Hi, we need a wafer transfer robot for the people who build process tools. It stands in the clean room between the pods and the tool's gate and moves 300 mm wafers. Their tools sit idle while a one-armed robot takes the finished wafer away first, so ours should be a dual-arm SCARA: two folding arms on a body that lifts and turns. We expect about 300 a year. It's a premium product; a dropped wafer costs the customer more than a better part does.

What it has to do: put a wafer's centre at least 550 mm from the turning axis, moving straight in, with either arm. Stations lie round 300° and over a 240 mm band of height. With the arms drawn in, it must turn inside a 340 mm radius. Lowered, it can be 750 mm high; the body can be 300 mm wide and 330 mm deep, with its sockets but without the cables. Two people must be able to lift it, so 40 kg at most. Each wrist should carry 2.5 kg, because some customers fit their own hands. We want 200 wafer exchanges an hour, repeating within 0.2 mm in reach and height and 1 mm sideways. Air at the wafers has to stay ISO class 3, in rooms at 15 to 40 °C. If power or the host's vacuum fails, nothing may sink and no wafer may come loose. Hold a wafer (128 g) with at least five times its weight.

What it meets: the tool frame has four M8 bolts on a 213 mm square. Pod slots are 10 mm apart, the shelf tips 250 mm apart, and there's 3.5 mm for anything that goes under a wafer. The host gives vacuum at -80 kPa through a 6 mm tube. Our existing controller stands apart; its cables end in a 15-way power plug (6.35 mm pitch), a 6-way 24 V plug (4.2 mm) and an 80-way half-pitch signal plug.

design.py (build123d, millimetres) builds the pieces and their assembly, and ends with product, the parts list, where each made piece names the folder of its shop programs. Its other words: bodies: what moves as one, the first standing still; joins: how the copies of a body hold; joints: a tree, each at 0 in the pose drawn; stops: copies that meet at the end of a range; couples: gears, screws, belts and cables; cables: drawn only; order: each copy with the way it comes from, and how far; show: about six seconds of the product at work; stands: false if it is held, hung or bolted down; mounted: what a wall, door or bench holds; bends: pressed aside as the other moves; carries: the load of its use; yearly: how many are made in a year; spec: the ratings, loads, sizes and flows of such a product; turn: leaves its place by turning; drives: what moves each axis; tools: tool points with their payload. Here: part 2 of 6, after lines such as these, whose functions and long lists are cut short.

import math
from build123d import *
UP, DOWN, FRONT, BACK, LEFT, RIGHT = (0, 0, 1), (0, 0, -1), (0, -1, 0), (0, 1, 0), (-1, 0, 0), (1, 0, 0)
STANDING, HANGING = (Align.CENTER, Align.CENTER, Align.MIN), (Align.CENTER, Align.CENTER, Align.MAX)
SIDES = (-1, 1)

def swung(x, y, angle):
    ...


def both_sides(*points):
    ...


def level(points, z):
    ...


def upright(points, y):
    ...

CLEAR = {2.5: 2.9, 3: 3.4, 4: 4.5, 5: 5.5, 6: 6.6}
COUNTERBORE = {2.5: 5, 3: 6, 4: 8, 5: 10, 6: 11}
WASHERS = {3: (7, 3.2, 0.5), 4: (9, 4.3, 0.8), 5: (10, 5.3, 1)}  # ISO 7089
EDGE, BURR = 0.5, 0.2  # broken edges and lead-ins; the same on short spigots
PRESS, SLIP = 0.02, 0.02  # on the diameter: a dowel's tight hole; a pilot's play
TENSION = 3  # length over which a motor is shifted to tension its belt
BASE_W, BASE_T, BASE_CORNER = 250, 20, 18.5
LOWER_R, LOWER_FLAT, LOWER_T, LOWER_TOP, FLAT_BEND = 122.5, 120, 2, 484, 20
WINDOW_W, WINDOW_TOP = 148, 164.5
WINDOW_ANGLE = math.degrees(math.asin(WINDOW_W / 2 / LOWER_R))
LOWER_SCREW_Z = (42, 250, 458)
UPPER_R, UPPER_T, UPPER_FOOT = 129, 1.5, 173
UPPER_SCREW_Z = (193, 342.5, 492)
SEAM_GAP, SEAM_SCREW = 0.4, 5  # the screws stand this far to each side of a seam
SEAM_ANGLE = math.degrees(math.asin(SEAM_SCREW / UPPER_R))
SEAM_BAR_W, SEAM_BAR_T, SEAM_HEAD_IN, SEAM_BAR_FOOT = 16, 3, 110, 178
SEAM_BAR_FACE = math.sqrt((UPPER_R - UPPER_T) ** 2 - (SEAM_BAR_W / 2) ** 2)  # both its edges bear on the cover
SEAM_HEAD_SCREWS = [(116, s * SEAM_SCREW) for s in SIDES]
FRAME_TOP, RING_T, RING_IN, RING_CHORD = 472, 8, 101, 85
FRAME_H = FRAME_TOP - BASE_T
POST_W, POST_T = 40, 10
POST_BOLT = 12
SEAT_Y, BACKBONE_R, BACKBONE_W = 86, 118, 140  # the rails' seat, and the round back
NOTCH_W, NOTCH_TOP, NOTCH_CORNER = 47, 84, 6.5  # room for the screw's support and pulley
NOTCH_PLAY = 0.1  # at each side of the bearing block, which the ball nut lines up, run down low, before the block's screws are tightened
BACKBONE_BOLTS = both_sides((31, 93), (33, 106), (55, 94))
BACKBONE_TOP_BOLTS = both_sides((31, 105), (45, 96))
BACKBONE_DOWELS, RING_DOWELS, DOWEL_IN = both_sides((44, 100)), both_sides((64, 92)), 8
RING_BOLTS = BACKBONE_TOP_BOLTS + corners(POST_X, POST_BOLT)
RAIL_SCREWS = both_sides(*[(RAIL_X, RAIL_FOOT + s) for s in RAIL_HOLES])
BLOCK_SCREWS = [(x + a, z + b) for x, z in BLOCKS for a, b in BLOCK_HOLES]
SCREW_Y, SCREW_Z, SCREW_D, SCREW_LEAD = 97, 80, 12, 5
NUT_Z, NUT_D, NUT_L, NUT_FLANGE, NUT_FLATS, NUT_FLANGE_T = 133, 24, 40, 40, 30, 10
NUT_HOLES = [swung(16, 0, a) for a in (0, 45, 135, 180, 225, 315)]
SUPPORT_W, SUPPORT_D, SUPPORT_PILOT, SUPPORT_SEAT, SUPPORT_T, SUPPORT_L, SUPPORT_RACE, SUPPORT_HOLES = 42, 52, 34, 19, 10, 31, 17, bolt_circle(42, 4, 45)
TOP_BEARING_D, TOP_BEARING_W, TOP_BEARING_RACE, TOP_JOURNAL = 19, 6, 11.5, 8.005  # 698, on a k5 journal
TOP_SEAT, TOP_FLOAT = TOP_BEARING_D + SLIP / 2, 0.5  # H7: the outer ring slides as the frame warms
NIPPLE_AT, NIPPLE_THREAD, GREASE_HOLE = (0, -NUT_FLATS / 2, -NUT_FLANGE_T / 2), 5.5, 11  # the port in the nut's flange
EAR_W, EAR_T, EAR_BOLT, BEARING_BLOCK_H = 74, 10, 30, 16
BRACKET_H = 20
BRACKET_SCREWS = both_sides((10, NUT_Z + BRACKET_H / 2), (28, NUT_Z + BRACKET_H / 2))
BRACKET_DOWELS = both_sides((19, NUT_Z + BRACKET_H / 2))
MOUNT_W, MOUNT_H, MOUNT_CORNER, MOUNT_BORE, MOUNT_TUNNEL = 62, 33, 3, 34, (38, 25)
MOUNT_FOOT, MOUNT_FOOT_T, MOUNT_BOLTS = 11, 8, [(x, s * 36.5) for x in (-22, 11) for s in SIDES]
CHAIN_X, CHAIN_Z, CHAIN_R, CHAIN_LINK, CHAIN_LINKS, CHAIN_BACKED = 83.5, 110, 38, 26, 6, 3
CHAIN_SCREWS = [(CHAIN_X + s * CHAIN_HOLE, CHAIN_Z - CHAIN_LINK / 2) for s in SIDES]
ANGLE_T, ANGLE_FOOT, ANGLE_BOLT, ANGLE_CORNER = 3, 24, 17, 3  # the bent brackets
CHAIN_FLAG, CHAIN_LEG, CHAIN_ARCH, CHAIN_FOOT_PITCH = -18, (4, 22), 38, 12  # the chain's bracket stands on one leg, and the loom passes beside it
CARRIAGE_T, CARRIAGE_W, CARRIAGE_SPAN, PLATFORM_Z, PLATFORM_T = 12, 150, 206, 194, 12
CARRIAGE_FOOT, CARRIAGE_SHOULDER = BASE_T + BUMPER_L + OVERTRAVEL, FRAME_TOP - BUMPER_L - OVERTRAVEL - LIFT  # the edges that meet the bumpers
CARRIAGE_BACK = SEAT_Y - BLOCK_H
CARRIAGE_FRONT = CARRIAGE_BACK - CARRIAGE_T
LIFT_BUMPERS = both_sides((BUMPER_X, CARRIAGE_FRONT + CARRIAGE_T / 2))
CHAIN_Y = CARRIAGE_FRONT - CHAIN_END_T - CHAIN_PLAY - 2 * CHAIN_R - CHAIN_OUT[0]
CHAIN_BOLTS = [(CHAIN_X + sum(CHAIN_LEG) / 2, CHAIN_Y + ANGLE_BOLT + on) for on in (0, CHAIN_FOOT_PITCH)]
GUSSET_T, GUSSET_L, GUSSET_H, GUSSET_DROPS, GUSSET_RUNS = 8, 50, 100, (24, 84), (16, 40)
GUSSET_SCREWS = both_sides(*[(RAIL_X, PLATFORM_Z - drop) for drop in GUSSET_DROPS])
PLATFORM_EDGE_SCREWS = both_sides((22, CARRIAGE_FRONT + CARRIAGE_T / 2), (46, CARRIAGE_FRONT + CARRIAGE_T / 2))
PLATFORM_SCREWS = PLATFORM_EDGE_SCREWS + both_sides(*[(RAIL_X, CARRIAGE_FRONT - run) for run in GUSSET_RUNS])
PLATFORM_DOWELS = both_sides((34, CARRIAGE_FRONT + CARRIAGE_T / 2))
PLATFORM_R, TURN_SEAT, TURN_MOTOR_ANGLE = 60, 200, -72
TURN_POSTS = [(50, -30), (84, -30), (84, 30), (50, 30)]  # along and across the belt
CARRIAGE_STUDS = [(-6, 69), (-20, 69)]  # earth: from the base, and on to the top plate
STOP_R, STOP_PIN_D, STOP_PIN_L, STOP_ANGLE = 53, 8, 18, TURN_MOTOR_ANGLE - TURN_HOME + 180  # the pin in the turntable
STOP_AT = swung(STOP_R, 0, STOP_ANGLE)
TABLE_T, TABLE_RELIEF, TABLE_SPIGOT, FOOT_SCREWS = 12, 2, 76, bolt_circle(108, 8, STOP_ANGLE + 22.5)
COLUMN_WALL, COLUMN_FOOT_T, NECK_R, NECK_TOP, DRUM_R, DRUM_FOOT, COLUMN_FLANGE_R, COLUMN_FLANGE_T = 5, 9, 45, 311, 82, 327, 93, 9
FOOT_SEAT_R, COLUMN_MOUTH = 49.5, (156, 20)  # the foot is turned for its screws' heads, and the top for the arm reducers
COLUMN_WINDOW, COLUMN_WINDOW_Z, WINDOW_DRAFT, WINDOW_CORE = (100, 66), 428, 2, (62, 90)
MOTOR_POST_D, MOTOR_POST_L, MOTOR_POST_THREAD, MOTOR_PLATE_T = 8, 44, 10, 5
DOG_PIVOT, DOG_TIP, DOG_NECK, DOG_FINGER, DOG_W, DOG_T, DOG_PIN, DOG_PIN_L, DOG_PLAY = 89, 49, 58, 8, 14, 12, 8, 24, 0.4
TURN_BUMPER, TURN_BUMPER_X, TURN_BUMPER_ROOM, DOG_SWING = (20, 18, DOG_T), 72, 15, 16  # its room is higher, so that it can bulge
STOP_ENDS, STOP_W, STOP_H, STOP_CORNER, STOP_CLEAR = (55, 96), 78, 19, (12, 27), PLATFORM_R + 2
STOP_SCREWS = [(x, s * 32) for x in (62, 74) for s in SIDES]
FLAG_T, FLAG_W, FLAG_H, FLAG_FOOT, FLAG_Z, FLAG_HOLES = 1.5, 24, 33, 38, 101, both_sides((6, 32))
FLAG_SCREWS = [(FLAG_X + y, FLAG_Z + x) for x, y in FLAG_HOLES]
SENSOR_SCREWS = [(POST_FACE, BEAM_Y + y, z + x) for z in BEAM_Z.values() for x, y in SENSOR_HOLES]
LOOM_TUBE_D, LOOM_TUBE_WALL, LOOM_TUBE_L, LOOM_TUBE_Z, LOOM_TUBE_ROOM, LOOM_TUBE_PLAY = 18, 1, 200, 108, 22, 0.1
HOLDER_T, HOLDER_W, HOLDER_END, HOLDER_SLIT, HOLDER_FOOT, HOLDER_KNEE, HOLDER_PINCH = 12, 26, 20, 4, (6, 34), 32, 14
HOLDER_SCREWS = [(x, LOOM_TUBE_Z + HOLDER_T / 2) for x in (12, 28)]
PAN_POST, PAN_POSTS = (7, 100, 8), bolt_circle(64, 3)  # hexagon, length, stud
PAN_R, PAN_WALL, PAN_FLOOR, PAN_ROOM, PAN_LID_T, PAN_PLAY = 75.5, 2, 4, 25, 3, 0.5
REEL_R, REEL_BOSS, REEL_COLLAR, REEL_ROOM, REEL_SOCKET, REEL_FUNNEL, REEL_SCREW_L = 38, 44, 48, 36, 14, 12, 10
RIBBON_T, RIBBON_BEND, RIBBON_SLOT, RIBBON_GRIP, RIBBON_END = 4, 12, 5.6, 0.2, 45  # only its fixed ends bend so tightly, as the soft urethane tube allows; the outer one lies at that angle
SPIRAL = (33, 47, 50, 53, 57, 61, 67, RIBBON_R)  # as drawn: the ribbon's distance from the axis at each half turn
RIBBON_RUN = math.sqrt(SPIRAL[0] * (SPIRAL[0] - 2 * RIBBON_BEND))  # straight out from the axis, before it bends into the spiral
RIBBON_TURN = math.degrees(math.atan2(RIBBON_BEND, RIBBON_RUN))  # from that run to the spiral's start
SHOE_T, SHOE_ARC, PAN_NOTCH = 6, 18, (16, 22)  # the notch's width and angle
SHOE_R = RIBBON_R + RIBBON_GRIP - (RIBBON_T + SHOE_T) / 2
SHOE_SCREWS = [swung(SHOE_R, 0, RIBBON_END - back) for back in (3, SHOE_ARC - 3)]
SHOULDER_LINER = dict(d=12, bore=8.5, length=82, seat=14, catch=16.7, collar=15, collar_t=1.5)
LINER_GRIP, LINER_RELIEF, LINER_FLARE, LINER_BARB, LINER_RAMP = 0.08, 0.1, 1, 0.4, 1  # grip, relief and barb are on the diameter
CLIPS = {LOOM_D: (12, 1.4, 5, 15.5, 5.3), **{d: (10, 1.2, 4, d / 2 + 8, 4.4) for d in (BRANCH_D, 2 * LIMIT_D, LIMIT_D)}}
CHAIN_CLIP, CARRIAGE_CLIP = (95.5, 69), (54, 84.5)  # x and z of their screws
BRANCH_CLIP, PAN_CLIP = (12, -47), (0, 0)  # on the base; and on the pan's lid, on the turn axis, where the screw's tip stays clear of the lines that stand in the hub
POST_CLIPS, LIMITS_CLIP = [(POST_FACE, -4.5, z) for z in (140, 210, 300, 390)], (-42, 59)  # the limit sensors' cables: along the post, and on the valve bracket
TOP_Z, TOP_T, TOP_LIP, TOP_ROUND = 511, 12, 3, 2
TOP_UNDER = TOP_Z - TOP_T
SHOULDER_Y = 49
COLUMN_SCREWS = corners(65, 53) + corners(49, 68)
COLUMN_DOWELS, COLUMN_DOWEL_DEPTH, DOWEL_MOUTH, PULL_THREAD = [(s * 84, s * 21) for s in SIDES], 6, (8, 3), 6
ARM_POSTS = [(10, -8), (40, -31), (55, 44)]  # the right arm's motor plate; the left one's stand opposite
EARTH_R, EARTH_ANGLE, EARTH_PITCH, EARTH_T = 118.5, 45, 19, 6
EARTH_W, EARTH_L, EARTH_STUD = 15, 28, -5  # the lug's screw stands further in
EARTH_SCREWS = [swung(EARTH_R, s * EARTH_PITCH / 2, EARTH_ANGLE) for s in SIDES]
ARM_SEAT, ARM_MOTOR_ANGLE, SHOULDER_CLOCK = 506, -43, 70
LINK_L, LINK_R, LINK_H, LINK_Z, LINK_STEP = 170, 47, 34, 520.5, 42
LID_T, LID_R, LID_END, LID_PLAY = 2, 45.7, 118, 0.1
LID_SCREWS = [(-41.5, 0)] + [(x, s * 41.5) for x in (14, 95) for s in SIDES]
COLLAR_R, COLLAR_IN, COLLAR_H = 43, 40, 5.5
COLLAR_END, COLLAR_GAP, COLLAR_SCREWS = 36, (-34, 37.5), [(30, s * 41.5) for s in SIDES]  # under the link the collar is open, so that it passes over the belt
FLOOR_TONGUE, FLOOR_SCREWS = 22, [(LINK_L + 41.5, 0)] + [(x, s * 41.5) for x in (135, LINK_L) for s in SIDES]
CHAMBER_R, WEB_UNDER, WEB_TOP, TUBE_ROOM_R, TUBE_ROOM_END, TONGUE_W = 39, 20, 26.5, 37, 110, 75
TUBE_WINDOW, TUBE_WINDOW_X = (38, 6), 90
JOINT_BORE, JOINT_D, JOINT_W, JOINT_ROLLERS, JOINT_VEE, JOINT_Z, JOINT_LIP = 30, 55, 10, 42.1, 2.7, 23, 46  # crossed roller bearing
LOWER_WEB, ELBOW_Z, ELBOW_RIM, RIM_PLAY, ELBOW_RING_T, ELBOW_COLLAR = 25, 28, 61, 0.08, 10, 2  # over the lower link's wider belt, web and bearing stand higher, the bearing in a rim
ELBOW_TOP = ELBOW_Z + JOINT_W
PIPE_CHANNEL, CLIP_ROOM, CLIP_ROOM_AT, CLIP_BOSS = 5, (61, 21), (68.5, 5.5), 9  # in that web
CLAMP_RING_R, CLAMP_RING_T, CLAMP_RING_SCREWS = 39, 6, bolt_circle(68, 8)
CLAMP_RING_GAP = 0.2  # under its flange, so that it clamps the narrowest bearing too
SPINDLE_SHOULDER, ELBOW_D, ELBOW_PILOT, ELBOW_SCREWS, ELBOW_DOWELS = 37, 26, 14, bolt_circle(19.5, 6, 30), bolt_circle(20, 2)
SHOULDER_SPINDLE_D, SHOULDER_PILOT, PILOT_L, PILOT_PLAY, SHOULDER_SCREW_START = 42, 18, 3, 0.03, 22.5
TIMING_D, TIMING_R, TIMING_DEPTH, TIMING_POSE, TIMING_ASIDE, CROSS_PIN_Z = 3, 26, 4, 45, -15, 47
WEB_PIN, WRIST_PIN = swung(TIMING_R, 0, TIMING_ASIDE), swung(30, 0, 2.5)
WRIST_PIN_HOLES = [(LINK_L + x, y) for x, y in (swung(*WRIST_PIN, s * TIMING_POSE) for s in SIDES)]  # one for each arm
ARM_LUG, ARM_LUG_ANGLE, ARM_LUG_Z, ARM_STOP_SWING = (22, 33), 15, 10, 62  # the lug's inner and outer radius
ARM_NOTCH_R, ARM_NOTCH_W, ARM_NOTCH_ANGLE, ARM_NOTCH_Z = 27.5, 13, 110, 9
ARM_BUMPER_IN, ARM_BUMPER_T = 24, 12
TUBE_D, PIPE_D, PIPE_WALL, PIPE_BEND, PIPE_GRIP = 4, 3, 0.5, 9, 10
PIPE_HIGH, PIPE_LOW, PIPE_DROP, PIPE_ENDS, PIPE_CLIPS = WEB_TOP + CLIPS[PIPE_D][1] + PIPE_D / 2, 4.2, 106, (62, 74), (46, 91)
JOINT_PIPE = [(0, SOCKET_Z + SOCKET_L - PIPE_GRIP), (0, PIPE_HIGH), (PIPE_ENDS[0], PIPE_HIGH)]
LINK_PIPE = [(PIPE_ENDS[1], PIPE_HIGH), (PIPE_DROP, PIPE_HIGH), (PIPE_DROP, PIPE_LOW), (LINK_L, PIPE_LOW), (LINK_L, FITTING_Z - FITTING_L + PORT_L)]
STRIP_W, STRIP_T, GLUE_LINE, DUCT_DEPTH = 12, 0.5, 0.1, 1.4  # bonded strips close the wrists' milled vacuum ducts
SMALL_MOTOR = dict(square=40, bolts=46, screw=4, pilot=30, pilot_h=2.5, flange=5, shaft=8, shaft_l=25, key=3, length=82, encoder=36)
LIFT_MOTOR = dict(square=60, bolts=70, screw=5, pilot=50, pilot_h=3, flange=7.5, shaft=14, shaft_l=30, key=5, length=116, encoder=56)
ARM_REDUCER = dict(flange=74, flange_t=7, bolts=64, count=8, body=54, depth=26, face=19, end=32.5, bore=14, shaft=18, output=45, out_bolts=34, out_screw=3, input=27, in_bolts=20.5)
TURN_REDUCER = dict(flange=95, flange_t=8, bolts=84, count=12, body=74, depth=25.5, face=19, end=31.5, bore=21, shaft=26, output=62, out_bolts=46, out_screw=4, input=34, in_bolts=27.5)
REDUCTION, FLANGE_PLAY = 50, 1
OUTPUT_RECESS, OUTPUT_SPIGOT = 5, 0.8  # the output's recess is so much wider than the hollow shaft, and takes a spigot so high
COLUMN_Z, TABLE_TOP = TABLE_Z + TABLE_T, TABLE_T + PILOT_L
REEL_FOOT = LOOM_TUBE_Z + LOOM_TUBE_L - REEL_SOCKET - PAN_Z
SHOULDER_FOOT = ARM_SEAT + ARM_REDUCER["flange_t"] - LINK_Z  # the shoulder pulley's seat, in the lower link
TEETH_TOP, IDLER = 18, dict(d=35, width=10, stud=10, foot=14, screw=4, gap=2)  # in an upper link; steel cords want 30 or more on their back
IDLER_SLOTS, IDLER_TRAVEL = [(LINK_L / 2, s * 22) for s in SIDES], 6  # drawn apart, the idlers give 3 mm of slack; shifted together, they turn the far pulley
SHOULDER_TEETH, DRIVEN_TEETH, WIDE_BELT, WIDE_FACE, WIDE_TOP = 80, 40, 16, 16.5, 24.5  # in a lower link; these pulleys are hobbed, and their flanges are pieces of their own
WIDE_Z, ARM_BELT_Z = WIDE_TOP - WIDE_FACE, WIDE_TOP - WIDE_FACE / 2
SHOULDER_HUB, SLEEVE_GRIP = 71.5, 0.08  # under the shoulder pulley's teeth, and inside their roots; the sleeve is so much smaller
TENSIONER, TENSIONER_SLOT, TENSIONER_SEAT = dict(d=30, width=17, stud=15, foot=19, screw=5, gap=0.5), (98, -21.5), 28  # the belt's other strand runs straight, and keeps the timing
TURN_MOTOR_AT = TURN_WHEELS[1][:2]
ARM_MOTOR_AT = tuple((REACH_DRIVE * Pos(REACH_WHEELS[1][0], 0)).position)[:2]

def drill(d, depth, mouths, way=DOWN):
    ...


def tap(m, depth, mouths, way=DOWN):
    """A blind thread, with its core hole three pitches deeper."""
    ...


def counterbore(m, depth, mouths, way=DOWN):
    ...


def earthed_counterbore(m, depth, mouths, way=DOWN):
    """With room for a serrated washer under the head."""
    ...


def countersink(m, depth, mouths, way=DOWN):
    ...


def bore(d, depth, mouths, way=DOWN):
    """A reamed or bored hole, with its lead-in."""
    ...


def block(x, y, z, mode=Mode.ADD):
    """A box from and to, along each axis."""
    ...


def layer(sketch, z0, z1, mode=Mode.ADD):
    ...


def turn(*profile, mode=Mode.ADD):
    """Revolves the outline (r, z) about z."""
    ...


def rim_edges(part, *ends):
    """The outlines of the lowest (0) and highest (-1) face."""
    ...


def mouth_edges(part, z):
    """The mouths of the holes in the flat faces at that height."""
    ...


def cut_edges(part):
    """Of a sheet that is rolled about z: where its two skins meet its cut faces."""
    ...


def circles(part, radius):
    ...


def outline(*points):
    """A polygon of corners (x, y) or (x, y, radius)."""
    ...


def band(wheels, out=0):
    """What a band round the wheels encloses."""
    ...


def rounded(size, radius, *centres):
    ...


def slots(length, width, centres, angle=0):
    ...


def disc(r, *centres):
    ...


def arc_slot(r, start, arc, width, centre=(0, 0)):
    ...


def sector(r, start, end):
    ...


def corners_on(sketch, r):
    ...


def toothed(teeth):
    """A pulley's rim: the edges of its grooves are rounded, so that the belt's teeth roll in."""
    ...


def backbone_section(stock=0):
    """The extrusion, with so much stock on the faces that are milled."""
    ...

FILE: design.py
def make_backbone():
    with BuildPart() as part:
        layer(backbone_section(), 0, FRAME_H)
        extrude(Plane.XZ * rounded((NOTCH_W, 2 * (NOTCH_TOP - BASE_T)), NOTCH_CORNER), amount=-LOWER_R, mode=Mode.SUBTRACT)
        tap(6, 13, level(BACKBONE_BOLTS, 0), UP)
        bore(6 + SLIP, DOWEL_IN + 1, level(BACKBONE_DOWELS, 0), UP)
        tap(4, 10, level(BACKBONE_TOP_BOLTS, FRAME_H))
        bore(4 - PRESS, DOWEL_IN + 1, level(RING_DOWELS, FRAME_H))
        tap(4, 10, [(x, SEAT_Y, z - BASE_T) for x, z in RAIL_SCREWS], BACK)
        tap(6, 12, upright(both_sides((EAR_BOLT, SCREW_Z - SUPPORT_SEAT + BEARING_BLOCK_H / 2 - BASE_T)), SEAT_Y), BACK)
    return part.part


def make_cover_post():
    with BuildPart() as part:
        Box(POST_T, POST_W, FRAME_H, align=STANDING)
        tap(5, 12, [(0, s * POST_BOLT, 0) for s in SIDES], UP)
        tap(4, 10, [(0, s * POST_BOLT, FRAME_H) for s in SIDES])
        tap(2.5, 6, [(POST_T / 2, s * SEAM_SCREW, z - BASE_T) for s in SIDES for z in LOWER_SCREW_Z], LEFT)
    return part.part


def make_sensor_post():
    """The left cover post, with the threads for the limit sensors and their cables' clamps."""
    with BuildPart() as part:
        add(make_cover_post())
        for m, screws in ((3, SENSOR_SCREWS), (4, POST_CLIPS)):
            drill(m, POST_T, [(POST_T / 2, -y, z - BASE_T) for _, y, z in screws], LEFT)
    return part.part


def flatted(inset):
    """The lower cover's plan, so far inside its skin."""
    with BuildSketch() as sketch:
        Circle(LOWER_R - inset)
        Rectangle(2 * (LOWER_FLAT - inset), BASE_W, mode=Mode.INTERSECT)
        fillet(sketch.vertices(), FLAT_BEND - inset)
    return sketch.sketch


def make_top_ring():
    with BuildPart() as part:
        layer(flatted(LOWER_T + 0.2), 0, RING_T)
        with BuildSketch() as opening:  # the carriage rises through it
            Circle(RING_IN)
            with Locations((0, RING_CHORD)):
                Rectangle(BASE_W, BASE_W, align=(Align.CENTER, Align.MIN), mode=Mode.SUBTRACT)
            fillet(opening.vertices().group_by(Axis.Y)[-1], 10)
        extrude(amount=RING_T, mode=Mode.SUBTRACT)
        bore(TOP_SEAT, TOP_BEARING_W + TOP_FLOAT, [(0, SCREW_Y, 0)], UP)
        bore(4 + SLIP, RING_T, level(RING_DOWELS, 0), UP)
        drill(TOP_BEARING_D - 3, RING_T, [(0, SCREW_Y, 0)], UP)
        counterbore(4, RING_T, level(RING_BOLTS, RING_T))
        drill(5, RING_T, level(LIFT_BUMPERS, 0), UP)
    return part.part


def lower_cover(side, window=None):
    height = LOWER_TOP - BASE_T
    with BuildPart() as part:
        layer(flatted(0), 0, height)
        layer(flatted(LOWER_T), 0, height, Mode.SUBTRACT)
        block((-BASE_W, BASE_W), (side * SEAM_GAP / 2, side * BASE_W), (0, height), Mode.INTERSECT)
        if window:
            layer(window, 0, WINDOW_TOP - BASE_T, Mode.SUBTRACT)
        chamfer(cut_edges(part), BURR)
        for s in SIDES:
            countersink(2.5, LOWER_T, [(s * LOWER_FLAT, side * SEAM_SCREW, z - BASE_T) for z in LOWER_SCREW_Z], (-s, 0, 0))
    return part.part


def make_rear_lower_cover():
    return lower_cover(1)


def make_front_lower_cover():
    return lower_cover(-1, outline((0, 0), *[swung(0, -BASE_W, s * WINDOW_ANGLE) for s in SIDES]))


def make_bearing_block():
    """Holds the ball screw's fixed support; the origin is on the screw, and the nose fits the backbone's notch."""
    seat, ear, nose, neck = SEAT_Y - SCREW_Y, EAR_W / 2, NOTCH_W / 2 - NOTCH_PLAY, NOTCH_W / 2 - 4
    half = [(ear, seat - EAR_T, 2), (ear, seat), (neck, seat, 3.5), (neck, seat + 5.5, 3.5), (nose, seat + 9.5), (nose, SUPPORT_W / 2 - 1, 3)]
    with BuildPart() as part:
        layer(outline(*half, *[(-p[0], *p[1:]) for p in half[::-1]]), 0, BEARING_BLOCK_H)
        bore(SUPPORT_PILOT, BEARING_BLOCK_H, [(0, 0, 0)], UP)
        drill(4, BEARING_BLOCK_H, level(SUPPORT_HOLES, 0), UP)
        drill(CLEAR[6], EAR_T, upright(both_sides((EAR_BOLT, BEARING_BLOCK_H / 2)), seat), FRONT)
    return part.part


def make_lift_motor_mount():
    """Slides on its two slotted feet to tension the belt."""
    half, side = MOUNT_W / 2, MOUNT_W / 2 - MOUNT_CORNER
    foot = [(half, side), (side - MOUNT_FOOT, half + MOUNT_FOOT), (-half, half + MOUNT_FOOT, MOUNT_CORNER)]
    with BuildPart() as part:
        Box(MOUNT_W, MOUNT_W, MOUNT_H, align=STANDING)
        chamfer(part.edges().filter_by(Axis.Z), MOUNT_CORNER)
        layer(outline(*foot, *[(p[0], -p[1], *p[2:]) for p in foot[::-1]]), 0, MOUNT_FOOT_T)
        Box(MOUNT_W, *MOUNT_TUNNEL, align=STANDING, mode=Mode.SUBTRACT)
        bore(LIFT_MOTOR["pilot"], LIFT_MOTOR["pilot_h"] + 0.5, [(0, 0, MOUNT_H)])
        Hole(MOUNT_BORE / 2)
        tap(5, 10, level(motor_bolts(LIFT_MOTOR), MOUNT_H))
        layer(slots(CLEAR[4] + TENSION, CLEAR[4], MOUNT_BOLTS), 0, MOUNT_FOOT_T, Mode.SUBTRACT)
    return part.part


def angle_bracket(left, right, height, foot, *relief, t=ANGLE_T):
    """Bent sheet: the upright's inner face lies on y = 0, and the foot runs to +y. relief: corners cut into its left side, downward."""
    r, heel = ANGLE_CORNER, relief[-1][0] if relief else left
    section = outline((-t, height), (-t, 0, 2 * t), (foot, 0), (foot, t), (0, t, t), (0, height))
    extrude(Plane.YZ * section, amount=right - left, both=True)
    extrude(Plane.XZ * outline((heel, 0), (right, 0), (right, height, r), (left, height, r), *relief), amount=foot, both=True, mode=Mode.INTERSECT)
    layer(outline((left, -t), (right, -t), (right, foot, r), (heel, foot, r), *([(heel, t), (left, t)] if relief else [])), 0, height, Mode.INTERSECT)


def make_chain_bracket():
    """Carries the chain's fixed end, and backs its standing run."""
    with BuildPart() as part:
        angle_bracket(CHAIN_FLAG, CHAIN_LEG[1], CHAIN_Z + CHAIN_BACKED * CHAIN_LINK - BASE_T, ANGLE_FOOT + CHAIN_FOOT_PITCH, (CHAIN_FLAG, CHAIN_ARCH, ANGLE_CORNER), (CHAIN_LEG[0], CHAIN_ARCH, ANGLE_CORNER))
        drill(CLEAR[4], ANGLE_T, [(x - CHAIN_X, y - CHAIN_Y, 0) for x, y in CHAIN_BOLTS], UP)
        drill(CLEAR[4], ANGLE_T, [(x - CHAIN_X, 0, z - BASE_T) for x, z in CHAIN_SCREWS], FRONT)
        drill(CLEAR[5], ANGLE_T, [(CHAIN_CLIP[0] - CHAIN_X, 0, CHAIN_CLIP[1] - BASE_T)], FRONT)
    return part.part


# ======== Carriage and column


def make_carriage_plate():
    """Lies flat: x across, y up the lift, z toward the column."""
    half = [(CARRIAGE_SPAN / 2, CARRIAGE_FOOT, 1), (CARRIAGE_SPAN / 2, CARRIAGE_SHOULDER, 1), (CARRIAGE_W / 2, CARRIAGE_SHOULDER, 8), (CARRIAGE_W / 2, PLATFORM_Z, 4)]
    with BuildPart() as part:
        layer(outline(*half, *[(-p[0], *p[1:]) for p in half[::-1]]), 0, CARRIAGE_T)
        counterbore(4, CARRIAGE_T, level(BLOCK_SCREWS, CARRIAGE_T))
        counterbore(5, CARRIAGE_T, level(BRACKET_SCREWS, CARRIAGE_T))
        counterbore(4, CARRIAGE_T, level(GUSSET_SCREWS + HOLDER_SCREWS, 0), UP)
        drill(3, CARRIAGE_T, level(FLAG_SCREWS, 0), UP)
        drill(4, CARRIAGE_T, level(CHAIN_SCREWS + CARRIAGE_STUDS, 0), UP)
        drill(5, CARRIAGE_T, level([CARRIAGE_CLIP], 0), UP)
        drill(GREASE_HOLE, CARRIAGE_T, [(0, NUT_Z + NIPPLE_AT[2], 0)], UP)
        bore(4 + SLIP, CARRIAGE_T, level(BRACKET_DOWELS, CARRIAGE_T))
        tap(4, 10, [(x, PLATFORM_Z, CARRIAGE_T / 2) for x, _ in PLATFORM_EDGE_SCREWS], FRONT)
        bore(4 - PRESS, DOWEL_IN + 1, [(x, PLATFORM_Z, CARRIAGE_T / 2) for x, _ in PLATFORM_DOWELS], FRONT)
    return part.part


def make_limit_flag():
    with BuildPart() as part:
        angle_bracket(-FLAG_W / 2, FLAG_W / 2, FLAG_H, FLAG_FOOT, t=FLAG_T)
        drill(CLEAR[3], FLAG_T, level(FLAG_HOLES, 0), UP)
    return part.part


def make_gusset():
    """The origin is in the corner between carriage plate and platform."""
    with BuildPart() as part:
        extrude(Plane.YZ * outline((0, 0), (-GUSSET_L, 0), (-GUSSET_L, -14, 4), (-12, -GUSSET_H, 4), (0, -GUSSET_H)), amount=GUSSET_T / 2, both=True)
        tap(4, 10, [(0, 0, -drop) for drop in GUSSET_DROPS], FRONT)
        tap(4, 10, [(0, -run, 0) for run in GUSSET_RUNS])
    return part.part


def make_nut_bracket():
    """The origin is on the screw."""
    front, shoulder, nose = CARRIAGE_BACK - SCREW_Y, SEAT_Y - 2 - SCREW_Y, NUT_FLANGE / 2 + 1
    half = [(EAR_W / 2, front), (EAR_W / 2, shoulder, 2), (nose, shoulder, 4.5), (nose, 6.5), (13, NUT_FLATS / 2)]
    with BuildPart() as part:
        layer(outline(*half, *[(-p[0], *p[1:]) for p in half[::-1]]), 0, BRACKET_H)
        bore(NUT_D + 0.5, BRACKET_H, [(0, 0, 0)], UP)  # the nut finds its own place before its screws are tightened
        bore(4 - PRESS, DOWEL_IN + 1, [(x, front, z - NUT_Z) for x, z in BRACKET_DOWELS], BACK)
        tap(4, 12, level(NUT_HOLES, 0), UP)
        tap(5, 11, [(x, front, z - NUT_Z) for x, z in BRACKET_SCREWS], BACK)
    return part.part


def make_platform():
    posts, pivot = [swung(*p, TURN_MOTOR_ANGLE) for p in TURN_POSTS], swung(DOG_PIVOT, 0, TURN_MOTOR_ANGLE)
    rear = [(s * (PLATFORM_R - 8), CARRIAGE_BACK - 2, 8) for s in (1, -1)]
    with BuildPart() as part:
        layer(band([*rear, (0, 0, PLATFORM_R), (*posts[1], 7), (*pivot, 8), (*posts[2], 7)]), 0, PLATFORM_T)
        bore(TURN_REDUCER["body"], PLATFORM_T, [(0, 0, TURN_SEAT - PLATFORM_Z)])
        bore(4 + SLIP, PLATFORM_T, level(PLATFORM_DOWELS, 0), UP)
        drill(TURN_REDUCER["flange"] + FLANGE_PLAY, PLATFORM_Z + PLATFORM_T - TURN_SEAT, [(0, 0, PLATFORM_T)])
        drill(3, PLATFORM_T, level(flange_bolts(TURN_REDUCER), 0), UP)
        drill(CLEAR[4], PLATFORM_T, level(PLATFORM_SCREWS, 0), UP)
        counterbore(4, PLATFORM_T, level(posts, PLATFORM_T))
        bore(DOG_PIN - PRESS, PLATFORM_T, level([pivot], PLATFORM_T))
        drill(5, PLATFORM_T, level([swung(*p, TURN_MOTOR_ANGLE) for p in STOP_SCREWS], PLATFORM_T))
    return part.part


def make_stop_dog():
    """Its finger stands in the stop pin's way, and its flanks lie between the bumpers."""
    half = [(DOG_TIP, -DOG_FINGER / 2, 1), (DOG_NECK, -DOG_FINGER / 2, 3), (TURN_BUMPER_X - TURN_BUMPER[0] / 2, -DOG_W / 2, 3), (DOG_PIVOT, -DOG_W / 2)]
    with BuildPart() as part:
        layer(outline(*half, *[(p[0], -p[1], *p[2:]) for p in half[::-1]]), 0, DOG_T)
        with Locations((DOG_PIVOT, 0)):
            Cylinder(DOG_W / 2, DOG_T, align=STANDING)
        bore(DOG_PIN + 0.1, DOG_T, [(DOG_PIVOT, 0, 0)], UP)
    return part.part


def make_stop_housing():
    """A bridge over the dog: its legs back the bumpers, and its roof holds the top of the pivot."""
    (near, far), side, (along, across), tunnel = STOP_ENDS, STOP_W / 2, STOP_CORNER, DOG_W / 2 + TURN_BUMPER[1]
    half = [(near, -side, 2), (far - along, -side, 5), (far, across - side, 5)]
    with BuildPart() as part:
        layer(outline(*half, *[(x, -y, r) for x, y, r in half[::-1]]), 0, STOP_H)
        drill(2 * STOP_CLEAR, STOP_H, [(0, 0, 0)], UP)
        block((near, far), (-tunnel, tunnel), (0, DOG_T + DOG_PLAY), Mode.SUBTRACT)
        layer(rounded((2 * DOG_PIVOT - DOG_W, 2 * tunnel), 5.5), 0, TURN_BUMPER_ROOM, Mode.SUBTRACT)
        bore(DOG_PIN + 0.1, STOP_H, [(DOG_PIVOT, 0, DOG_T + DOG_PLAY)], UP)
        counterbore(5, STOP_H, level(STOP_SCREWS, STOP_H))
    return part.part


def make_motor_post():
    with BuildPart() as part:
        Cylinder(MOTOR_POST_D / 2, MOTOR_POST_L, align=STANDING)
        chamfer(rim_edges(part, 0, -1), EDGE)
        tap(4, MOTOR_POST_THREAD, [(0, 0, 0)], UP)
        tap(4, MOTOR_POST_THREAD, [(0, 0, MOTOR_POST_L)])
    return part.part


def motor_plate(plan, motor, posts, belt_angle):
    with BuildPart() as part:
        layer(plan, 0, MOTOR_PLATE_T)
        bore(SMALL_MOTOR["pilot"], MOTOR_PLATE_T, level([motor], 0), UP)
        drill(4, MOTOR_PLATE_T, [(motor[0] + x, motor[1] + y, 0) for x, y in motor_bolts(SMALL_MOTOR)], UP)
        layer(slots(CLEAR[4] + TENSION, CLEAR[4], posts, belt_angle), 0, MOTOR_PLATE_T, Mode.SUBTRACT)
    return part.part


def make_turn_motor_plate():
    return motor_plate(band([(*p, 7) for p in TURN_POSTS]), TURN_MOTOR_AT, TURN_POSTS, 0)


def make_arm_motor_plate():
    inner, left, right = [(*p, 5.5) for p in ARM_POSTS]
    outer = [(ARM_MOTOR_AT[0] + x, ARM_MOTOR_AT[1] + y, 5.5) for x, y in motor_bolts(SMALL_MOTOR) if x > 0]
    return motor_plate(band([inner, left, *outer[::-1], right]), ARM_MOTOR_AT, ARM_POSTS, ARM_MOTOR_ANGLE)


def output_spigot(g):
    """The start of an outline that stands on a reducer's output: over the end of the hollow shaft, and down into the recess."""
    inner, outer = g["shaft"] / 2 + 1, (g["shaft"] + OUTPUT_RECESS - SLIP) / 2
    return (0, TABLE_RELIEF), (inner, TABLE_RELIEF), (inner, -OUTPUT_SPIGOT), (outer - BURR, -OUTPUT_SPIGOT), (outer, BURR - OUTPUT_SPIGOT), (outer, 0)


def make_turntable():
    """Centres in the turn reducer's output, and centres the column on its spigot."""
    boss, spigot = TURN_REDUCER["output"] / 2, (TABLE_SPIGOT - 2 * SLIP) / 2
    with BuildPart() as part:
        turn(*output_spigot(TURN_REDUCER), (boss, 0), (boss, TABLE_RELIEF), (PLATFORM_R, TABLE_RELIEF), (PLATFORM_R, TABLE_T), (spigot, TABLE_T), (spigot, TABLE_TOP), (0, TABLE_TOP))
        chamfer(circles(part, PLATFORM_R) + rim_edges(part, -1), EDGE)
        bore(LOOM_TUBE_ROOM, TABLE_TOP, [(0, 0, TABLE_TOP)])
        tap(4, PAN_POST[2] + 1.2, level(PAN_POSTS, TABLE_TOP))
        counterbore(4, TABLE_TOP, level(output_bolts(TURN_REDUCER), TABLE_TOP))
        drill(4, TABLE_T, level(FOOT_SCREWS, TABLE_T))
        bore(STOP_PIN_D - PRESS, TABLE_T, level([STOP_AT], TABLE_T))
    return part.part


def column_walls():
    """The faces that stay as cast, outside and inside, from the foot up: (r, z, fillet)."""
    neck, drum, flange, bore_r = NECK_TOP - COLUMN_Z, DRUM_FOOT - COLUMN_Z, TOP_UNDER - COLUMN_Z - COLUMN_FLANGE_T, NECK_R - COLUMN_WALL
    return ([(FOOT_SEAT_R, COLUMN_FOOT_T + 3), (NECK_R, COLUMN_FOOT_T + 3.5, 4), (NECK_R, neck, 12), (DRUM_R, drum, 12), (DRUM_R, flange - 1, 3), (COLUMN_FLANGE_R, flange)],
            [(TABLE_SPIGOT / 2, 2 * COLUMN_FOOT_T), (bore_r, 3 * COLUMN_FOOT_T, 20), (bore_r, neck + 3.3, 17), (DRUM_R - COLUMN_WALL, drum + 3.3, 7)])


def column_windows():
    """Four tapered plugs through the drum, which leave openings to the arm motors."""
    near, far = WINDOW_CORE
    with BuildPart() as plugs:
        for angle in range(0, 360, 90):
            extrude(Rot(0, 0, angle) * (Plane.YZ.offset(near) * slots(*COLUMN_WINDOW, [(0, COLUMN_WINDOW_Z - COLUMN_Z)], 90)), amount=far - near, taper=WINDOW_DRAFT)
    return plugs.part


def make_column():
    """A cored sand casting, open at both ends, and turned at foot and flange."""
    top, (outside, inside) = TOP_UNDER - COLUMN_Z, column_walls()
    section = outline((TABLE_SPIGOT / 2, 0), (PLATFORM_R, 0), (PLATFORM_R, COLUMN_FOOT_T), (FOOT_SEAT_R, COLUMN_FOOT_T), *outside, (COLUMN_FLANGE_R, top), (DRUM_R - COLUMN_WALL, top), *inside[::-1])
    with BuildPart() as part:
        revolve(Plane.XZ * section, Axis.Z)
        chamfer(rim_edges(part, 0, -1), EDGE)
        add(column_windows(), mode=Mode.SUBTRACT)
        bore(TABLE_SPIGOT, COLUMN_FOOT_T, [(0, 0, 0)], UP)
        bore(*COLUMN_MOUTH, [(0, 0, top)])
        drill(CLEAR[4], COLUMN_FOOT_T, level(FOOT_SCREWS, 0), UP)
        tap(3, 6.5, level(COLUMN_SCREWS, top))
        bore(6 - PRESS, COLUMN_DOWEL_DEPTH, level(COLUMN_DOWELS, top))
        drill(3, COLUMN_FLANGE_R, [(0, 0, top - EARTH_T / 2)], (*swung(1, 0, EARTH_ANGLE), 0))  # for the earth core
    return part.part


def tube(d, bore, length):
    with BuildPart() as part:
        Cylinder(d / 2, length, align=STANDING)
        Hole(bore / 2)
    return part.part


def make_loom_tube():
    """Carries the wrap's hub, and keeps the loom off the reducer's fast input shaft."""
    with BuildPart() as part:
        add(tube(LOOM_TUBE_D, LOOM_TUBE_D - 2 * LOOM_TUBE_WALL, LOOM_TUBE_L))
        chamfer(circles(part, LOOM_TUBE_D / 2 - LOOM_TUBE_WALL), EDGE)
    return part.part


def make_tube_holder():
    """An arm on the carriage plate, whose slit eye clamps the loom's tube on the turn axis."""
    side, (near, far), middle = HOLDER_W / 2, HOLDER_FOOT, HOLDER_T / 2
    with BuildPart() as part:
        layer(outline((-side, -HOLDER_END, 1), (side, -HOLDER_END, 1), (side, 0, 10), (far, HOLDER_KNEE, 10), (far, CARRIAGE_FRONT), (near, CARRIAGE_FRONT),
                      (near, HOLDER_KNEE, 10), (-side, side / 2, 10)), 0, HOLDER_T)
        bore(LOOM_TUBE_D + LOOM_TUBE_PLAY, HOLDER_T, [(0, 0, HOLDER_T)])
        block((-HOLDER_SLIT / 2, HOLDER_SLIT / 2), (-HOLDER_END, 0), (0, HOLDER_T), Mode.SUBTRACT)
        drill(CLEAR[4], side, [(0, -HOLDER_PINCH, middle)], RIGHT)
        drill(4, side, [(0, -HOLDER_PINCH, middle)], LEFT)
        tap(4, 10, [(x, CARRIAGE_FRONT, middle) for x, _ in HOLDER_SCREWS], FRONT)
    return part.part

def hub_channel():
    """From the hub's middle into the spiral's first half turn; its mouth is widened, so that the lip over it ends blunt."""
    near, far = SPIRAL[:2]
    with BuildSketch() as sketch:
        add(between((0, 0), swung(RIBBON_RUN, 0, -RIBBON_TURN), RIBBON_SLOT))
        add(arc_slot(RIBBON_BEND, -90 - RIBBON_TURN, 90 + RIBBON_TURN, RIBBON_SLOT, (near - RIBBON_BEND, 0)))
        for wider, start in ((0, 0), (RIBBON_T / 2, 32)):
            add(arc_slot((near + far) / 2 + wider, start, 120 - start, RIBBON_SLOT, ((near - far) / 2, 0)))
    return sketch.sketch


def make_wrap_hub():
    """Its collar lies on the pan's floor, z = 0, in which its boss runs; its lip covers the tube's edge, and its channel holds the ribbon's inner end."""
    top, end, socket, lip = PAN_ROOM - PAN_PLAY, REEL_FOOT + REEL_SOCKET, (LOOM_TUBE_D + LOOM_TUBE_PLAY) / 2, LOOM_TUBE_D / 2 - LOOM_TUBE_WALL
    with BuildPart() as part:
        turn((socket, REEL_FOOT), (REEL_BOSS / 2, REEL_FOOT), (REEL_BOSS / 2, 0), (REEL_COLLAR / 2, 0), (REEL_COLLAR / 2, PAN_PLAY), (REEL_R, PAN_PLAY), (REEL_R, top),
             (REEL_ROOM / 2, top), (REEL_ROOM / 2, 0), (lip, -REEL_FUNNEL), (lip, end), (socket, end))
        chamfer(part.edges().group_by(Axis.Z)[0], EDGE)
        layer(hub_channel(), 0, top, Mode.SUBTRACT)
        for way in (RIGHT, BACK):
            drill(4, REEL_BOSS / 2, [(0, 0, REEL_FOOT + REEL_SOCKET / 2)], way)
    return part.part


def make_wrap_pan():
    """The top of its floor lies on z = 0."""
    with BuildPart() as part:
        layer(disc(PAN_R), -PAN_FLOOR, PAN_ROOM)
        chamfer(rim_edges(part, 0), PAN_WALL)
        drill(2 * (PAN_R - PAN_WALL), PAN_ROOM, [(0, 0, PAN_ROOM)])
        Hole((REEL_BOSS + PAN_PLAY) / 2)
        countersink(4, PAN_FLOOR, level(PAN_POSTS, 0))
        countersink(3, PAN_FLOOR, level(SHOE_SCREWS, -PAN_FLOOR), UP)
    return part.part


def make_ribbon_clamp():
    """A shoe that holds the ribbon's outer end to the pan's wall."""
    with BuildPart() as part:
        layer(arc_slot(SHOE_R, RIBBON_END - SHOE_ARC, SHOE_ARC, SHOE_T), 0, PAN_ROOM)
        tap(3, 9, level(SHOE_SCREWS, 0), UP)
        tap(3, 10, level(SHOE_SCREWS, PAN_ROOM))
    return part.part


def make_wrap_lid():
    """Keeps the ribbon down, and the arms' fixed lines off it; they come up through its notch."""
    width, arc = PAN_NOTCH
    with BuildPart() as part:
        layer(disc(PAN_R), 0, PAN_LID_T)
        layer(arc_slot(PAN_R, RIBBON_END + SHOE_ARC / 3, arc, width), 0, PAN_LID_T, Mode.SUBTRACT)
        countersink(3, PAN_LID_T, level(SHOE_SCREWS, PAN_LID_T))
        drill(4, PAN_LID_T, level([PAN_CLIP], PAN_LID_T))
    return part.part


def liner(d, bore, length, seat, catch, collar, collar_t):
    """A sleeve that hangs from its collar on z = 0, tight in its seat, with a barb past the seat's far end and both mouths flared."""
    tight, loose, barb, inner, flare = (d + LINER_GRIP) / 2, (d - LINER_RELIEF) / 2, (d + LINER_BARB) / 2, bore / 2, LINER_FLARE
    with BuildPart() as part:
        turn((inner + flare / 2, -length), (loose, -length), (loose, -catch - LINER_RAMP), (barb, -catch), (loose, -catch), (loose, -seat), (tight, -seat), (tight, 0),
             (collar / 2, 0), (collar / 2, collar_t), (inner + flare, collar_t), (inner, collar_t - 2 * flare), (inner, flare - length))
    return part.part


def make_shoulder_liner():
    return liner(**SHOULDER_LINER)


def make_top_plate():
    spigot, lip = UPPER_R - UPPER_T, TOP_T - TOP_LIP
    with BuildPart() as part:
        turn((0, 0), (spigot, 0), (spigot, lip), (UPPER_R, lip), (UPPER_R, TOP_T), (0, TOP_T))
        chamfer(rim_edges(part, 0, 1), BURR)
        fillet(rim_edges(part, -1), TOP_ROUND)
        for s in SIDES:
            bore(ARM_REDUCER["body"], TOP_T, [(0, s * SHOULDER_Y, ARM_SEAT - TOP_UNDER)])
            drill(ARM_REDUCER["flange"] + FLANGE_PLAY, TOP_Z - ARM_SEAT, [(0, s * SHOULDER_Y, TOP_T)])
            counterbore(3, TOP_T, [(x, y + s * SHOULDER_Y, 0) for x, y in flange_bolts(ARM_REDUCER, s * SHOULDER_CLOCK)], UP)
            counterbore(4, TOP_T, [(s * x, s * y, TOP_T) for x, y in ARM_POSTS])
            earthed_counterbore(3, TOP_T, [(s * x, y, TOP_T) for x, y in SEAM_HEAD_SCREWS])
        earthed_counterbore(3, TOP_T, level(COLUMN_SCREWS + EARTH_SCREWS, TOP_T))
        bore(6 + SLIP, TOP_T, level(COLUMN_DOWELS, 0), UP)
        drill(*DOWEL_MOUTH, level(COLUMN_DOWELS, TOP_T))
        chamfer(mouth_edges(part, TOP_T), BURR)
    return part.part


def make_earth_bar():
    """Bonds the turning parts to the earth core."""
    with BuildPart() as part:
        with Locations((EARTH_STUD / 2, 0)):
            Box(EARTH_W, EARTH_L, EARTH_T, align=STANDING)
        drill(3, EARTH_T, [(0, s * EARTH_PITCH / 2, 0) for s in SIDES], UP)
        drill(4, EARTH_T, [(EARTH_STUD, 0, 0)], UP)
    return part.part


def make_seam_bar():
    """A strip with its head bent in; x is measured from the column's axis, z from the top plate's underside."""
    foot, face, t = SEAM_BAR_FOOT - TOP_UNDER, SEAM_BAR_FACE, SEAM_BAR_T
    side = outline((SEAM_HEAD_IN, 0), (SEAM_HEAD_IN, -t), (face - t, -t, t), (face - t, foot), (face, foot), (face, 0, 2 * t))
    with BuildPart() as part:
        extrude(Plane.XZ * side, amount=SEAM_BAR_W / 2, both=True)
        for s in SIDES:
            x, y = swung(1, 0, s * SEAM_ANGLE)
            drill(3, 8, [(UPPER_R * x, UPPER_R * y, z - TOP_UNDER) for z in UPPER_SCREW_Z], (-x, -y, 0))
        drill(3, t, level(SEAM_HEAD_SCREWS, 0))
    return part.part


def make_upper_cover():
    height = TOP_Z - TOP_LIP - UPPER_FOOT
    with BuildPart() as part:
        add(tube(2 * UPPER_R, 2 * (UPPER_R - UPPER_T), height))
        block((-BASE_W, BASE_W), (SEAM_GAP / 2, BASE_W), (0, height), Mode.INTERSECT)
        chamfer(cut_edges(part), BURR)
        for angle in (SEAM_ANGLE, 180 - SEAM_ANGLE):
            x, y = swung(1, 0, angle)
            drill(CLEAR[3], 2 * UPPER_T, [(UPPER_R * x, UPPER_R * y, z - UPPER_FOOT) for z in UPPER_SCREW_Z], (-x, -y, 0))
    return part.part


# ======== Arms


def link_plan(radius):
    return slots(LINK_L + 2 * radius, 2 * radius, [(LINK_L / 2, 0)])


def lid_plan(radius, end, corner):
    with BuildSketch() as sketch:
        with BuildLine():
            ThreePointArc((0, radius), (-radius, 0), (0, -radius))
            Polyline((0, -radius), (end, -radius), (end, radius), (0, radius))
        make_face()
        fillet(sketch.vertices().group_by(Axis.X)[-1], corner)
    return sketch.sketch


def link_shell(web):
    """With the recesses for floor and lid, and the belt's room up to that height."""
    with BuildPart() as part:
        layer(link_plan(LINK_R), 0, LINK_H)
        chamfer(rim_edges(part, 0, -1), EDGE)
        layer(link_plan(LID_R + LID_PLAY), 0, LID_T, Mode.SUBTRACT)
        layer(link_plan(CHAMBER_R), 0, web, Mode.SUBTRACT)
        drill(2 * COLLAR_IN, web, [(0, 0, 0)], UP)
        layer(lid_plan(LID_R + LID_PLAY, LID_END + LID_PLAY, 3.5), LINK_H - LID_T, LINK_H, Mode.SUBTRACT)
    return part.part


def idler_room(idler, centres, web):
    """Under the web at that height, and the slots through it."""
    d, slot = idler["d"] + 1, CLEAR[idler["screw"]]
    layer(slots(d + IDLER_TRAVEL, d, centres, 90), 0, web, Mode.SUBTRACT)
    layer(slots(slot + IDLER_TRAVEL, slot, centres, 90), web, LINK_H, Mode.SUBTRACT)


def link_holes(pilot, spindle_screws, bearing_z, top):
    """Through the web; for the bearing, from its lip to that top; and for lid, collar, floor and clamp ring."""
    layer(slots(*TUBE_WINDOW, [(TUBE_WINDOW_X, 0)]), WEB_UNDER, LINK_H, Mode.SUBTRACT)
    drill(4, WEB_TOP, [(x, CLIPS[PIPE_D][3], WEB_TOP) for x in PIPE_CLIPS])
    bore(pilot, LINK_H, [(0, 0, WEB_UNDER)], UP)
    drill(CLEAR[3], LINK_H, level(spindle_screws, 0), UP)
    drill(JOINT_LIP, top, [(LINK_L, 0, top)])
    bore(JOINT_D, top - bearing_z, [(LINK_L, 0, top)])
    tap(2.5, 5, level(LID_SCREWS, LINK_H - LID_T))
    tap(2.5, 6, level(COLLAR_SCREWS + FLOOR_SCREWS, LID_T), UP)
    tap(2.5, 6, [(LINK_L + x, y, LINK_H) for x, y in CLAMP_RING_SCREWS])


def stop_lug():
    """Two sections: the lug beside the shoulder spindle, and its root, which is one with the spindle's seat."""
    (inner, outer), seat = ARM_LUG, SHOULDER_SPINDLE_D / 2
    with BuildSketch() as root:
        add(sector(outer, 180 - ARM_LUG_ANGLE, 180 + ARM_LUG_ANGLE))
        Circle(seat)
        fillet(corners_on(root, seat), 3.5)
        fillet(corners_on(root, outer), 1)
    with BuildSketch() as free:
        add(sector(outer, 180 - ARM_LUG_ANGLE, 180 + ARM_LUG_ANGLE))
        Circle(inner, mode=Mode.SUBTRACT)
        fillet(free.vertices(), 1)
    return free.sketch, root.sketch


def make_lower_link():
    """Its web reaches up to the lid, with the pipes sunk in it; the spindle's seat, the stop's lug and the clips' bosses hang under it."""
    lid, rim_top, (lug, root), screws, washer = LINK_H - LID_T, ELBOW_TOP - CLAMP_RING_GAP, stop_lug(), output_bolts(ARM_REDUCER, SHOULDER_SCREW_START), WASHERS[5][0] + 1
    with BuildPart() as part:
        add(link_shell(LOWER_WEB))
        idler_room(TENSIONER, [TENSIONER_SLOT], LOWER_WEB)
        layer(root, WEB_UNDER, LOWER_WEB)
        layer(lug, ARM_LUG_Z, WEB_UNDER)
        layer(disc(CLIP_BOSS / 2, *[(x, CLIPS[PIPE_D][3]) for x in PIPE_CLIPS]), WEB_UNDER, LOWER_WEB)
        layer(disc(ELBOW_RIM / 2, (LINK_L, 0)), LINK_H, rim_top)
        chamfer(rim_edges(part, -1), BURR)
        layer(between((0, 0), (CLIP_ROOM_AT[0], 0), PIPE_CHANNEL), WEB_TOP, lid, Mode.SUBTRACT)
        layer(rounded(CLIP_ROOM, 3.5, CLIP_ROOM_AT), WEB_TOP, lid, Mode.SUBTRACT)
        layer(slots(washer + IDLER_TRAVEL, washer, [TENSIONER_SLOT], 90), TENSIONER_SEAT, lid, Mode.SUBTRACT)
        drill(COUNTERBORE[3], lid - WEB_TOP, level(screws, lid))
        bore(TIMING_D + SLIP, lid, level([WEB_PIN], lid))
        link_holes(SHOULDER_PILOT, screws, ELBOW_Z, rim_top)
    return part.part


def make_upper_link():
    """An H in section: the belt runs under the web, the vacuum comes in over it."""
    with BuildPart() as part:
        add(link_shell(WEB_UNDER))
        idler_room(IDLER, IDLER_SLOTS, WEB_UNDER)
        layer(lid_plan(TUBE_ROOM_R, TUBE_ROOM_END, 7), WEB_TOP, LINK_H, Mode.SUBTRACT)
        bore(TIMING_D + SLIP, WEB_TOP, level([WEB_PIN], WEB_TOP))
        bore(TIMING_D + SLIP, TIMING_DEPTH, level(WRIST_PIN_HOLES, WEB_UNDER), UP)
        bore(3 + SLIP, WEB_TOP, level(ELBOW_DOWELS, WEB_UNDER), UP)
        link_holes(ELBOW_PILOT, ELBOW_SCREWS, JOINT_Z, LINK_H)
    return part.part


def make_link_lid():
    with BuildPart() as part:
        layer(lid_plan(LID_R, LID_END, 3.5), 0, LID_T)
        countersink(2.5, LID_T, level(LID_SCREWS, LID_T))
    return part.part


def make_link_collar():
    """Closes the near end of the belt's room; its skirt makes a labyrinth with the flange below, and the skirt's longer end carries the floor's tongue."""
    with BuildPart() as part:
        layer(lid_plan(LID_R, COLLAR_END, 1), 0, LID_T)
        layer(link_plan(TONGUE_W / 2), 0, LID_T, Mode.SUBTRACT)
        Hole(COLLAR_IN)
        turn((COLLAR_IN, 0), (COLLAR_IN, -COLLAR_H), (COLLAR_R, -COLLAR_H), (COLLAR_R, 0))
        block((0, LINK_R), COLLAR_GAP, (-COLLAR_H, 0), Mode.SUBTRACT)
        countersink(2.5, LID_T, level(COLLAR_SCREWS, 0), UP)
    return part.part


def make_link_floor():
    """Closes the belt's room last, and comes off with the arm in place."""
    tongue, shoulder = TONGUE_W / 2 - 3 * LID_PLAY, COLLAR_END + 3 * LID_PLAY
    half = [(FLOOR_TONGUE, -tongue), (shoulder, -tongue), (shoulder, -LINK_R), (LINK_L + LINK_R, -LINK_R)]
    with BuildPart() as part:
        layer(link_plan(LID_R), 0, LID_T)
        layer(outline(*half, *[(x, -y) for x, y in half[::-1]]), 0, LID_T, Mode.INTERSECT)
        Hole(COLLAR_IN)
        countersink(2.5, LID_T, level(FLOOR_SCREWS, 0), UP)
    return part.part


def pipe(*corners):
    """Bent in one plane, through corners (x, z)."""
    with BuildPart() as part:
        with BuildLine(Plane.XZ) as path:
            FilletPolyline(*corners, radius=PIPE_BEND)
        start, onward = map(Vector, upright(corners[:2], 0))
        with BuildSketch(Plane(start, z_dir=onward - start)):
            Circle(PIPE_D / 2)
            Circle(PIPE_D / 2 - PIPE_WALL, mode=Mode.SUBTRACT)
        sweep(path=path.line)
    return part.part


def make_joint_pipe():
    return pipe(*JOINT_PIPE)


def make_link_pipe():
    return pipe(*LINK_PIPE)


def stop_notch(play=0):
    return arc_slot(ARM_NOTCH_R, 180 - ARM_NOTCH_ANGLE, 2 * ARM_NOTCH_ANGLE, ARM_NOTCH_W - 2 * play)


def make_shoulder_pulley():
    """Stands still on the reducer's flange, at its height in the lower link; the ends of its notch back the arm's bumpers."""
    with BuildPart() as part:
        layer(disc(SHOULDER_HUB / 2), SHOULDER_FOOT, WIDE_Z)
        chamfer(rim_edges(part, 0), EDGE)
        layer(toothed(SHOULDER_TEETH), WIDE_Z, WIDE_TOP)
        Hole(SHOULDER_SPINDLE_D / 2 + 1)
        bore(ARM_REDUCER["body"], ARM_REDUCER["face"] - ARM_REDUCER["flange_t"] + 1, [(0, 0, SHOULDER_FOOT)], UP)
        layer(stop_notch(), ARM_NOTCH_Z, WIDE_TOP, Mode.SUBTRACT)
        bore(TIMING_D + SLIP, TIMING_DEPTH, level([swung(*WEB_PIN, s * (TIMING_POSE - SHOULDER_CLOCK)) for s in SIDES], WIDE_TOP))
        tap(3, 7, level(flange_bolts(ARM_REDUCER), SHOULDER_FOOT), UP)
    return part.part


def make_shoulder_sleeve():
    """Pressed over the shoulder pulley's hub up to the teeth: the belt lies on it, and the link's collar runs round it."""
    return tube(2 * CLAMP_RING_R, SHOULDER_HUB - SLEEVE_GRIP, WIDE_Z - SHOULDER_FOOT - EDGE)


def make_arm_bumper():
    """Its round heel is glued into one end of the notch; turned over, it fits the other."""
    face = 180 - ARM_LUG_ANGLE - ARM_STOP_SWING
    with BuildPart() as part:
        layer(stop_notch(GLUE_LINE), 0, ARM_BUMPER_T)
        layer(sector(CLAMP_RING_R, 0, face), 0, ARM_BUMPER_T, Mode.INTERSECT)
        drill(2 * ARM_BUMPER_IN, ARM_BUMPER_T, [(0, 0, 0)], UP)
    return part.part
